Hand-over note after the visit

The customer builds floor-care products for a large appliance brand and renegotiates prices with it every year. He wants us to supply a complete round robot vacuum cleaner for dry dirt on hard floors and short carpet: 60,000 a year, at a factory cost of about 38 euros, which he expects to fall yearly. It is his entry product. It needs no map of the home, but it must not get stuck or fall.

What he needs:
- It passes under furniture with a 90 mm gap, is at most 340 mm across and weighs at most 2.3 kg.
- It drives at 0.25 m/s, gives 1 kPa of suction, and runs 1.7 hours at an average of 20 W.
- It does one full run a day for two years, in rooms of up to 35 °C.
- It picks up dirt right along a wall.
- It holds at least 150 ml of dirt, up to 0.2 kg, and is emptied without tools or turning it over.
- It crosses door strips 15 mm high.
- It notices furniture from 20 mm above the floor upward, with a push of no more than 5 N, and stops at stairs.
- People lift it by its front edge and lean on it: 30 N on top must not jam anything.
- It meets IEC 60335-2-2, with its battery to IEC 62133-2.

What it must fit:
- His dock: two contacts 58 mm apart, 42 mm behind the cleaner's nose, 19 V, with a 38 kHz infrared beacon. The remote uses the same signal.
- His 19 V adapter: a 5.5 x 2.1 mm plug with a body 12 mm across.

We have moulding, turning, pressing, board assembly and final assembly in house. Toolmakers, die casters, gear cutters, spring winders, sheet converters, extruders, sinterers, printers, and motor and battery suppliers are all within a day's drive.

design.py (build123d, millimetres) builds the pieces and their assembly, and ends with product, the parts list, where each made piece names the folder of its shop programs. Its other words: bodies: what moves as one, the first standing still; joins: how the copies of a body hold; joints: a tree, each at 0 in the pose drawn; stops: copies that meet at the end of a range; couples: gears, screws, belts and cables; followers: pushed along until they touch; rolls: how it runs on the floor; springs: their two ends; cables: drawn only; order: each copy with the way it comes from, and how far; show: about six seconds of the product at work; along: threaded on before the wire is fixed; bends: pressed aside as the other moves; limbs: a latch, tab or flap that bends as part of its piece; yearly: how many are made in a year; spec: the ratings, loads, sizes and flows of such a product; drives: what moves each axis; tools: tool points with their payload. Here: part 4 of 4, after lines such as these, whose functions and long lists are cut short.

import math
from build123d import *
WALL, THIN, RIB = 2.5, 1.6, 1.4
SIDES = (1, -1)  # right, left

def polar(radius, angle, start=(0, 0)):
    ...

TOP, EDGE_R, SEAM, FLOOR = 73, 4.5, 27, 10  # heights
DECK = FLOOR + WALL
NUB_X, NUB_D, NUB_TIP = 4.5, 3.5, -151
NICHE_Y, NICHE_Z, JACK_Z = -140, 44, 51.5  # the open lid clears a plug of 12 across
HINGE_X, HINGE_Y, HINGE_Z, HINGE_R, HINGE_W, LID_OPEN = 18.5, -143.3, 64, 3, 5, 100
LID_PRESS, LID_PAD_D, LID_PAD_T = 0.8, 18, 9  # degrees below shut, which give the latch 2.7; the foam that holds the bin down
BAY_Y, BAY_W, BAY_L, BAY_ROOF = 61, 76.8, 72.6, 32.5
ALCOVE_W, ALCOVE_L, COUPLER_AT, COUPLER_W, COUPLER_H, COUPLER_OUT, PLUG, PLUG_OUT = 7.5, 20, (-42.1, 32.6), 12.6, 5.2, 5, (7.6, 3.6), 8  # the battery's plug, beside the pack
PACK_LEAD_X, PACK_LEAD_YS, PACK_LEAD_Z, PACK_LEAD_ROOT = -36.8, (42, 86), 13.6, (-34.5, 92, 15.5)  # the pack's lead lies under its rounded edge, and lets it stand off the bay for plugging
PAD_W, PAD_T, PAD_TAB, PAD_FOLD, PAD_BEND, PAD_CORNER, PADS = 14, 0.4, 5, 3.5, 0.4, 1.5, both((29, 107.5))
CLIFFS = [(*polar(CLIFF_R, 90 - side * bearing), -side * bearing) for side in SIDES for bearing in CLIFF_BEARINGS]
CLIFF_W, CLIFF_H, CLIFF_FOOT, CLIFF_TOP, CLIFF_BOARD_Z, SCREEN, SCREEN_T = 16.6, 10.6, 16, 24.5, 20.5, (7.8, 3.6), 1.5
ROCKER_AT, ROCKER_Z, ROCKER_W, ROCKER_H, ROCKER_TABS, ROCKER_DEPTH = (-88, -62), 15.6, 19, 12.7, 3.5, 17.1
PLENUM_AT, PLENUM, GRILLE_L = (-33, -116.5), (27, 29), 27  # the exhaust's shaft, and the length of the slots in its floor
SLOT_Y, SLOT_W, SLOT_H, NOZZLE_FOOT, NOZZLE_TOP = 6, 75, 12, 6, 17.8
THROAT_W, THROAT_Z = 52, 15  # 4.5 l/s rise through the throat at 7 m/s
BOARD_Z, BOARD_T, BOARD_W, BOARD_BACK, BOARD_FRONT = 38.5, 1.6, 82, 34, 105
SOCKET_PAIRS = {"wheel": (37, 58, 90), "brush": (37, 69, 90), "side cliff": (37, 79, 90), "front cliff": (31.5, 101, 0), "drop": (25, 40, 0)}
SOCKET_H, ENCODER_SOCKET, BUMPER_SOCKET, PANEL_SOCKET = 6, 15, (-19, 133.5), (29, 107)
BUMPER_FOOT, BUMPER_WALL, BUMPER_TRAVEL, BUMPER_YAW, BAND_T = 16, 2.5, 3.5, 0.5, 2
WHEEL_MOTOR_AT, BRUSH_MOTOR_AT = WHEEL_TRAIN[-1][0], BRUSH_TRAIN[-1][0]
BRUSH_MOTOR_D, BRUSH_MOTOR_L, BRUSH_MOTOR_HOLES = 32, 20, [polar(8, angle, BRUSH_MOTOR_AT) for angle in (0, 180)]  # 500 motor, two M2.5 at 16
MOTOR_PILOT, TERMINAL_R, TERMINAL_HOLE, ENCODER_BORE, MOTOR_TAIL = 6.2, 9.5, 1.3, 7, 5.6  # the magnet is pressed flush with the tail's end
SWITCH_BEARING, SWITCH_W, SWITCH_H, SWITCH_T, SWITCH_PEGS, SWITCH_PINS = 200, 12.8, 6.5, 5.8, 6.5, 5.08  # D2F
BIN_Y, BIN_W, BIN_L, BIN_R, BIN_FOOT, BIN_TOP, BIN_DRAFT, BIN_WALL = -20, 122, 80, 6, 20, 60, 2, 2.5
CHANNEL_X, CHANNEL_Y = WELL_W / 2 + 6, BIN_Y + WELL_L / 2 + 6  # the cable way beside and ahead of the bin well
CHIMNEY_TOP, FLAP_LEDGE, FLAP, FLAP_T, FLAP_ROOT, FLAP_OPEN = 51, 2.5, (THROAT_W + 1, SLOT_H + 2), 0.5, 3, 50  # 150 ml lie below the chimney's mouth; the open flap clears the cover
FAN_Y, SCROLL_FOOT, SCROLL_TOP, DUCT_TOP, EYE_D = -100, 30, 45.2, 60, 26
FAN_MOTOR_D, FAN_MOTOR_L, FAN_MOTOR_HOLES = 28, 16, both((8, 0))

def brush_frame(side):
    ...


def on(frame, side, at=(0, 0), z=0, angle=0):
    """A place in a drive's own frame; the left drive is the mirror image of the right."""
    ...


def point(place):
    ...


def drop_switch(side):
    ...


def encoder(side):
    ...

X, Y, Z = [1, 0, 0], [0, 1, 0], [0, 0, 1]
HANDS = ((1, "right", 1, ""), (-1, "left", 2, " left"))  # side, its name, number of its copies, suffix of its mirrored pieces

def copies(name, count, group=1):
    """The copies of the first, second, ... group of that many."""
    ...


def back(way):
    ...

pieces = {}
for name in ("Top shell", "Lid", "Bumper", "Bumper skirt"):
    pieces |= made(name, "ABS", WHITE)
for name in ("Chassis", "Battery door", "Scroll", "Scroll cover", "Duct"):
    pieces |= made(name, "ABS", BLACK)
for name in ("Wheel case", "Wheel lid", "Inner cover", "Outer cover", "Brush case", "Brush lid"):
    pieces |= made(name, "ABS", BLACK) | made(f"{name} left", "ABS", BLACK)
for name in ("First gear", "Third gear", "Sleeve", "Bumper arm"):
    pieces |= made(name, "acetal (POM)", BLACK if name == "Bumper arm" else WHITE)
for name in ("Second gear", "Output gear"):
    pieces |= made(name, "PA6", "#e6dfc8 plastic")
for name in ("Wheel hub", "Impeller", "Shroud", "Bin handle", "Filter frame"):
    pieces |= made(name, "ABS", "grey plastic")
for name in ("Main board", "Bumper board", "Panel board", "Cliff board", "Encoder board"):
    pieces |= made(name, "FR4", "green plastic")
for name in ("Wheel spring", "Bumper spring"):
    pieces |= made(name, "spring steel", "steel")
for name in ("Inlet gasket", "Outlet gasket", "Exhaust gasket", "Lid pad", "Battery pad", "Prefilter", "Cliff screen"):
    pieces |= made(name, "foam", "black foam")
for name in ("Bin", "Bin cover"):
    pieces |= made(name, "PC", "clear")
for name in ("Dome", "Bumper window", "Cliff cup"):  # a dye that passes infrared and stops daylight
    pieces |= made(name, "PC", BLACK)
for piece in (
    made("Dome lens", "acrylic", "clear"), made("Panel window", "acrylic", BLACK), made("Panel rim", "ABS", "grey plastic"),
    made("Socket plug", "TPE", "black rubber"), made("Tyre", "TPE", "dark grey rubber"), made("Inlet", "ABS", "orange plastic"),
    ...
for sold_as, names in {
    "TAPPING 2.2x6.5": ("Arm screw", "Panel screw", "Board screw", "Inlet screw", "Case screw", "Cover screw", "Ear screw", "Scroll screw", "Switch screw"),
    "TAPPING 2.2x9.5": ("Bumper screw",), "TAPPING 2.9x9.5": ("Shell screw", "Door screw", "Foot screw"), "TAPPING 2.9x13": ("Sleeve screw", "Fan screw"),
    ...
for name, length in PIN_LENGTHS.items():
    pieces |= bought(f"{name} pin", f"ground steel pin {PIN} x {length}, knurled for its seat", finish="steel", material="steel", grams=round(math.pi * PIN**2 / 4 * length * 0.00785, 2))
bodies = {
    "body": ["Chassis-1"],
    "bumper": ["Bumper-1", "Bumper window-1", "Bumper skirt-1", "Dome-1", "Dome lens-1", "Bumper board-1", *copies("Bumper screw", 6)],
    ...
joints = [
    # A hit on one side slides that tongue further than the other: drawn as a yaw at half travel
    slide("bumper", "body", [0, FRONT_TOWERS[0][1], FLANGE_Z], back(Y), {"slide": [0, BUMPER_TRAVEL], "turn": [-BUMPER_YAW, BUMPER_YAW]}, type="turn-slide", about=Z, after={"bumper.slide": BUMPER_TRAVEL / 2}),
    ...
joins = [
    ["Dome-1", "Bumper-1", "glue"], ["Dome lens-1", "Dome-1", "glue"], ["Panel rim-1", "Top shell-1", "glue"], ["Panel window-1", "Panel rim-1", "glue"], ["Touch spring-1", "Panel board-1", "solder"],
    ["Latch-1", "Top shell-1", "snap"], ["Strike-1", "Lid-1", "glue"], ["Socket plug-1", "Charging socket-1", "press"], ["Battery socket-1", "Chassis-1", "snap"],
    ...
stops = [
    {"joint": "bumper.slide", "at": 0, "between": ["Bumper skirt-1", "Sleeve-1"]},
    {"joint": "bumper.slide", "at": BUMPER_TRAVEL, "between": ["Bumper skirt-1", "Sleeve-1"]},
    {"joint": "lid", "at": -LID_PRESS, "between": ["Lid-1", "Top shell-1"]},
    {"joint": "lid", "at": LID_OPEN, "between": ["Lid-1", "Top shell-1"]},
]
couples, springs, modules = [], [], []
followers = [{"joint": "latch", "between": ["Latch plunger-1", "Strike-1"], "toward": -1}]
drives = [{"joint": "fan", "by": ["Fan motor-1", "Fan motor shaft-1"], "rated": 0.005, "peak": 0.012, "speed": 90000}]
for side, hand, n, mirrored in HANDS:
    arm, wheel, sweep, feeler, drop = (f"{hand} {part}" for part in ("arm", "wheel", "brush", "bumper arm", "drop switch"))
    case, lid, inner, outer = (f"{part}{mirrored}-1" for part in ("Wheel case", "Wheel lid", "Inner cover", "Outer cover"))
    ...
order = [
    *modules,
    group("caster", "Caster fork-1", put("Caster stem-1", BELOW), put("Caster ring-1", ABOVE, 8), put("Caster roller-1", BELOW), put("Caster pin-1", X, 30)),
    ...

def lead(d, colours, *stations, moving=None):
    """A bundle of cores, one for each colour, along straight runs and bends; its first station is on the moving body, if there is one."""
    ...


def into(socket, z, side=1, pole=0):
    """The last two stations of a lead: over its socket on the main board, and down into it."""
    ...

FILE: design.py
# Rails
#   VM, 14.4 V: battery, its plug, 3 A fuse, rocker switch. It feeds the bridges and the switches, whose PWM gives the brushed motors 12 V.
#     It carries 1.6 A at work, 2.5 A with one wheel and one brush stalled, and 3.5 A for a moment if all four stall.
#   3.3 V, 0.3 A: step-down converter on VM. It feeds the controller, the bumper board, the panel and the next two.
#   Sensors, 3.3 V, 40 mA: cliff receivers, optical switches and encoders; off while the robot sleeps.
#   Lamps, 3.3 V, 170 mA in pulses: the cliff sensors' emitters. The controller reads each receiver lit and unlit, and takes the difference.
#   Charge, 19 V: socket or pads, each by a diode, to a CN3704 that gives 0.6 A, then 16.8 V, and watches the pack's thermistor.
#     It lives on the adapter and joins the battery ahead of the rocker, so it wakes a flat pack and charges a robot that is switched off.
# Loads and inputs
#   Wheel motors, 0.25 A (0.9 A limit): one DRV8870 bridge each, which also brakes; five-core lead, with the Hall encoder.
#   Brush motors, 0.1 A (0.4 A stalled): one MOSFET and shunt each; two-core lead.
#   Fan, 0.85 A: a MOSFET in its plus lead, a shunt in its return, speed by PWM through 1k; three-core lead.
#   Drop switches, cliff sensors, bumper board and panel: controller inputs, one lead each. The bumper's optical switches are on the main board.
#   The rocker switch cuts VM and so all drives; a dropped wheel, a cliff or a bump stops them through the controller.
cables = [
    *lead(1.2, "red white black", (*COUPLER_AT, BAY_ROOF - PLUG_OUT), (*COUPLER_AT, PACK_LEAD_Z), *((PACK_LEAD_X, y, PACK_LEAD_Z) for y in PACK_LEAD_YS), PACK_LEAD_ROOT),
    *lead(1.2, "red white black", (*COUPLER_AT, BAY_ROOF + WALL + 3), (*COUPLER_AT, 43), (-33, 30.5, 43), (-14, 30.5, 43), (-14, 30.5, 56.5), *into("battery", 56.5)),
    *lead(1.1, "red black blue", (FAN_MOTOR_D / 2, FAN_Y, 23), (50, FAN_Y + 4, 23), (58, -85, 57.5), (CHANNEL_X, -66, 57.5), (CHANNEL_X, CHANNEL_Y, 57.5), (40, CHANNEL_Y, 57.5), *into("fan", 57.5)),
    # The leads of socket, bumper and panel each lie in a loose loop, which lets their piece stand off for plugging and repair
    *lead(1.1, "red black", (NUB_X + 3.3, NICHE_Y + 11, JACK_Z), (30, NICHE_Y + 11, JACK_Z), (45, -100, 61), (100, -92, 61), (100, -50, 61), (CHANNEL_X, -50, 61),
          (CHANNEL_X, CHANNEL_Y, 61), (40, CHANNEL_Y, 61), *into("jack", 61)),
    *lead(0.8, "red black white yellow green blue orange", (BUMPER_SOCKET[0], BUMPER_SOCKET[1] - 2.5, 58), (BUMPER_SOCKET[0], 119, 58), (-26, 104, 60), (-26, 66, 60.5),
          (28, 66, 60.5), (28, 76, 60.5), *into("bumper", 59), moving="bumper"),
    *lead(0.8, "red black white yellow green blue", (PANEL_SOCKET[0], PANEL_SOCKET[1] - 2.5, 66.8), (PANEL_SOCKET[0], 96, 66.8), (-40, 96, 66.8), (-40, 84, 66.8), *into("panel", 66)),
]
for way in SIDES:
    x, y = -CHANNEL_X + 0.8 * way, CHANNEL_Y - 0.8 * way
    tab = ROCKER_AT[0] + ROCKER_TABS * way, ROCKER_AT[1]
    cables += lead(1.4, "red", (*tab, ROCKER_Z + ROCKER_DEPTH), (*tab, 58), (x, -45, 61), (x, y, 61), (-40, y, 61), *into("switch", 61, 1, way))
for side, hand, n, _ in HANDS:
    plug = point(encoder(side) * Pos(0, ENCODER_SOCKET, BOARD_T + 4.2))
    front, flank, (pad_x, pad_y) = *(cliff[:2] for cliff in CLIFFS[2 * n - 2 : 2 * n]), PADS[n - 1]
    cliff_z, front_x = CLIFF_BOARD_Z + 4, side * SOCKET_PAIRS["front cliff"][0]
    cables += [
        *lead(0.9, "red black blue yellow white", plug, (side * 23, plug[1], plug[2]), (side * 23, SOCKET_PAIRS["wheel"][1] + 2, 57), *into("wheel", 57, side), moving=f"{hand} arm"),
        *lead(0.8, "red white black yellow", (*flank, cliff_z), (*flank, 40), (side * 109, 78, 48), (side * 78, 88, 62), (side * 48, 88, 62), *into("side cliff", 60, side)),
        *lead(0.8, "red white black yellow", (*front, cliff_z), (*front, 33), (front_x, 110, 35), (front_x, 110, 56), *into("front cliff", 56, side)),
        *lead(1.2, "red" if side > 0 else "black", (pad_x - side * 5, pad_y, DECK + PAD_T), (pad_x - side * 5, pad_y, 55.5), *into("pads", 55.5, 1, -side)),
    ]
    for way, colour in zip(SIDES, ("red", "black")):
        terminal, bend = (point(drop_switch(side) * Pos(way * SWITCH_PINS, -SWITCH_H - reach, 0.55 * way)) for reach in (3, 11))
        z = 59.3 + 0.55 * way
        cables += lead(0.9, colour, terminal, bend, (*bend[:2], z - 4), (bend[0], CHANNEL_Y, z), (side * 45, CHANNEL_Y + 2, z), *into("drop", z - 4, side, way))
        terminal = point(on(brush_frame, side, polar(way * TERMINAL_R, 0, BRUSH_MOTOR_AT), -BRUSH_MOTOR_L - 2))
        cables += lead(1, colour, terminal, (*terminal[:2], 64.5), *into("brush", 64.5, side, -way))

product = {
    "name": "Round robot vacuum cleaner",
    "yearly": 60000,
    "pieces": pieces,
    "bodies": bodies,
    "joins": joins,
    "joints": joints,
    "stops": stops,
    "couples": couples,
    "followers": followers,
    "springs": springs,
    "bends": [[cushion, "Bin cover-1"] for cushion in copies("Lid pad", 2)],
    "limbs": [{"name": "flap", "of": "Flap-1", "box": [[-THROAT_W, -SLOT_H, 0], [THROAT_W, FLAP_ROOT, FLAP_T]], "at": [0, SLOT_Y + FLAP_ROOT, CHIMNEY_TOP + FLAP_T], "axis": back(X), "range": [0, FLAP_OPEN]}],
    "drives": drives,
    "tools": [{"on": "Bin-1", "at": [0, BIN_Y, BIN_FOOT], "payload_kg": 0.2}],
    "rolls": {"along": Y, "wheels": [["right wheel", "Tyre-1"], ["left wheel", "Tyre-2"], ["roller", "Caster roller-1"]]},
    "cables": cables,
    "order": order,
    "show": [
        {"move": {"roll": 400, "right brush": 1440, "left brush": 1440, "fan": 7200, "flap": FLAP_OPEN}, "seconds": 2, "steady": True},
        {"move": {"bumper.slide": BUMPER_TRAVEL}, "seconds": 0.3},
        {"move": {"bumper.slide": 0, "roll": 250, "caster": 180, "right brush": 2160, "left brush": 2160, "fan": 10800}, "seconds": 1},
        {"move": {"lid": -LID_PRESS, "flap": 0}, "seconds": 0.3},
        {"move": {"lid": LID_OPEN}, "seconds": 1},
        {"move": {"handle": 90}, "seconds": 0.5},
        {"move": {"bin": 55}, "seconds": 1},
    ],
    "spec": {
        "size": [300, 301, 80], "grams": 2000, "volts": 14.4, "watts": 20, "run_hours": 1.7,
        # The pressure is suction
        "flows": [{"of": "air", "bar": 0.01, "in": [0, SLOT_Y, FLOOR], "out": [*PLENUM_AT, FLOOR + 1], "open": {"flap": FLAP_OPEN}}],
    },
}
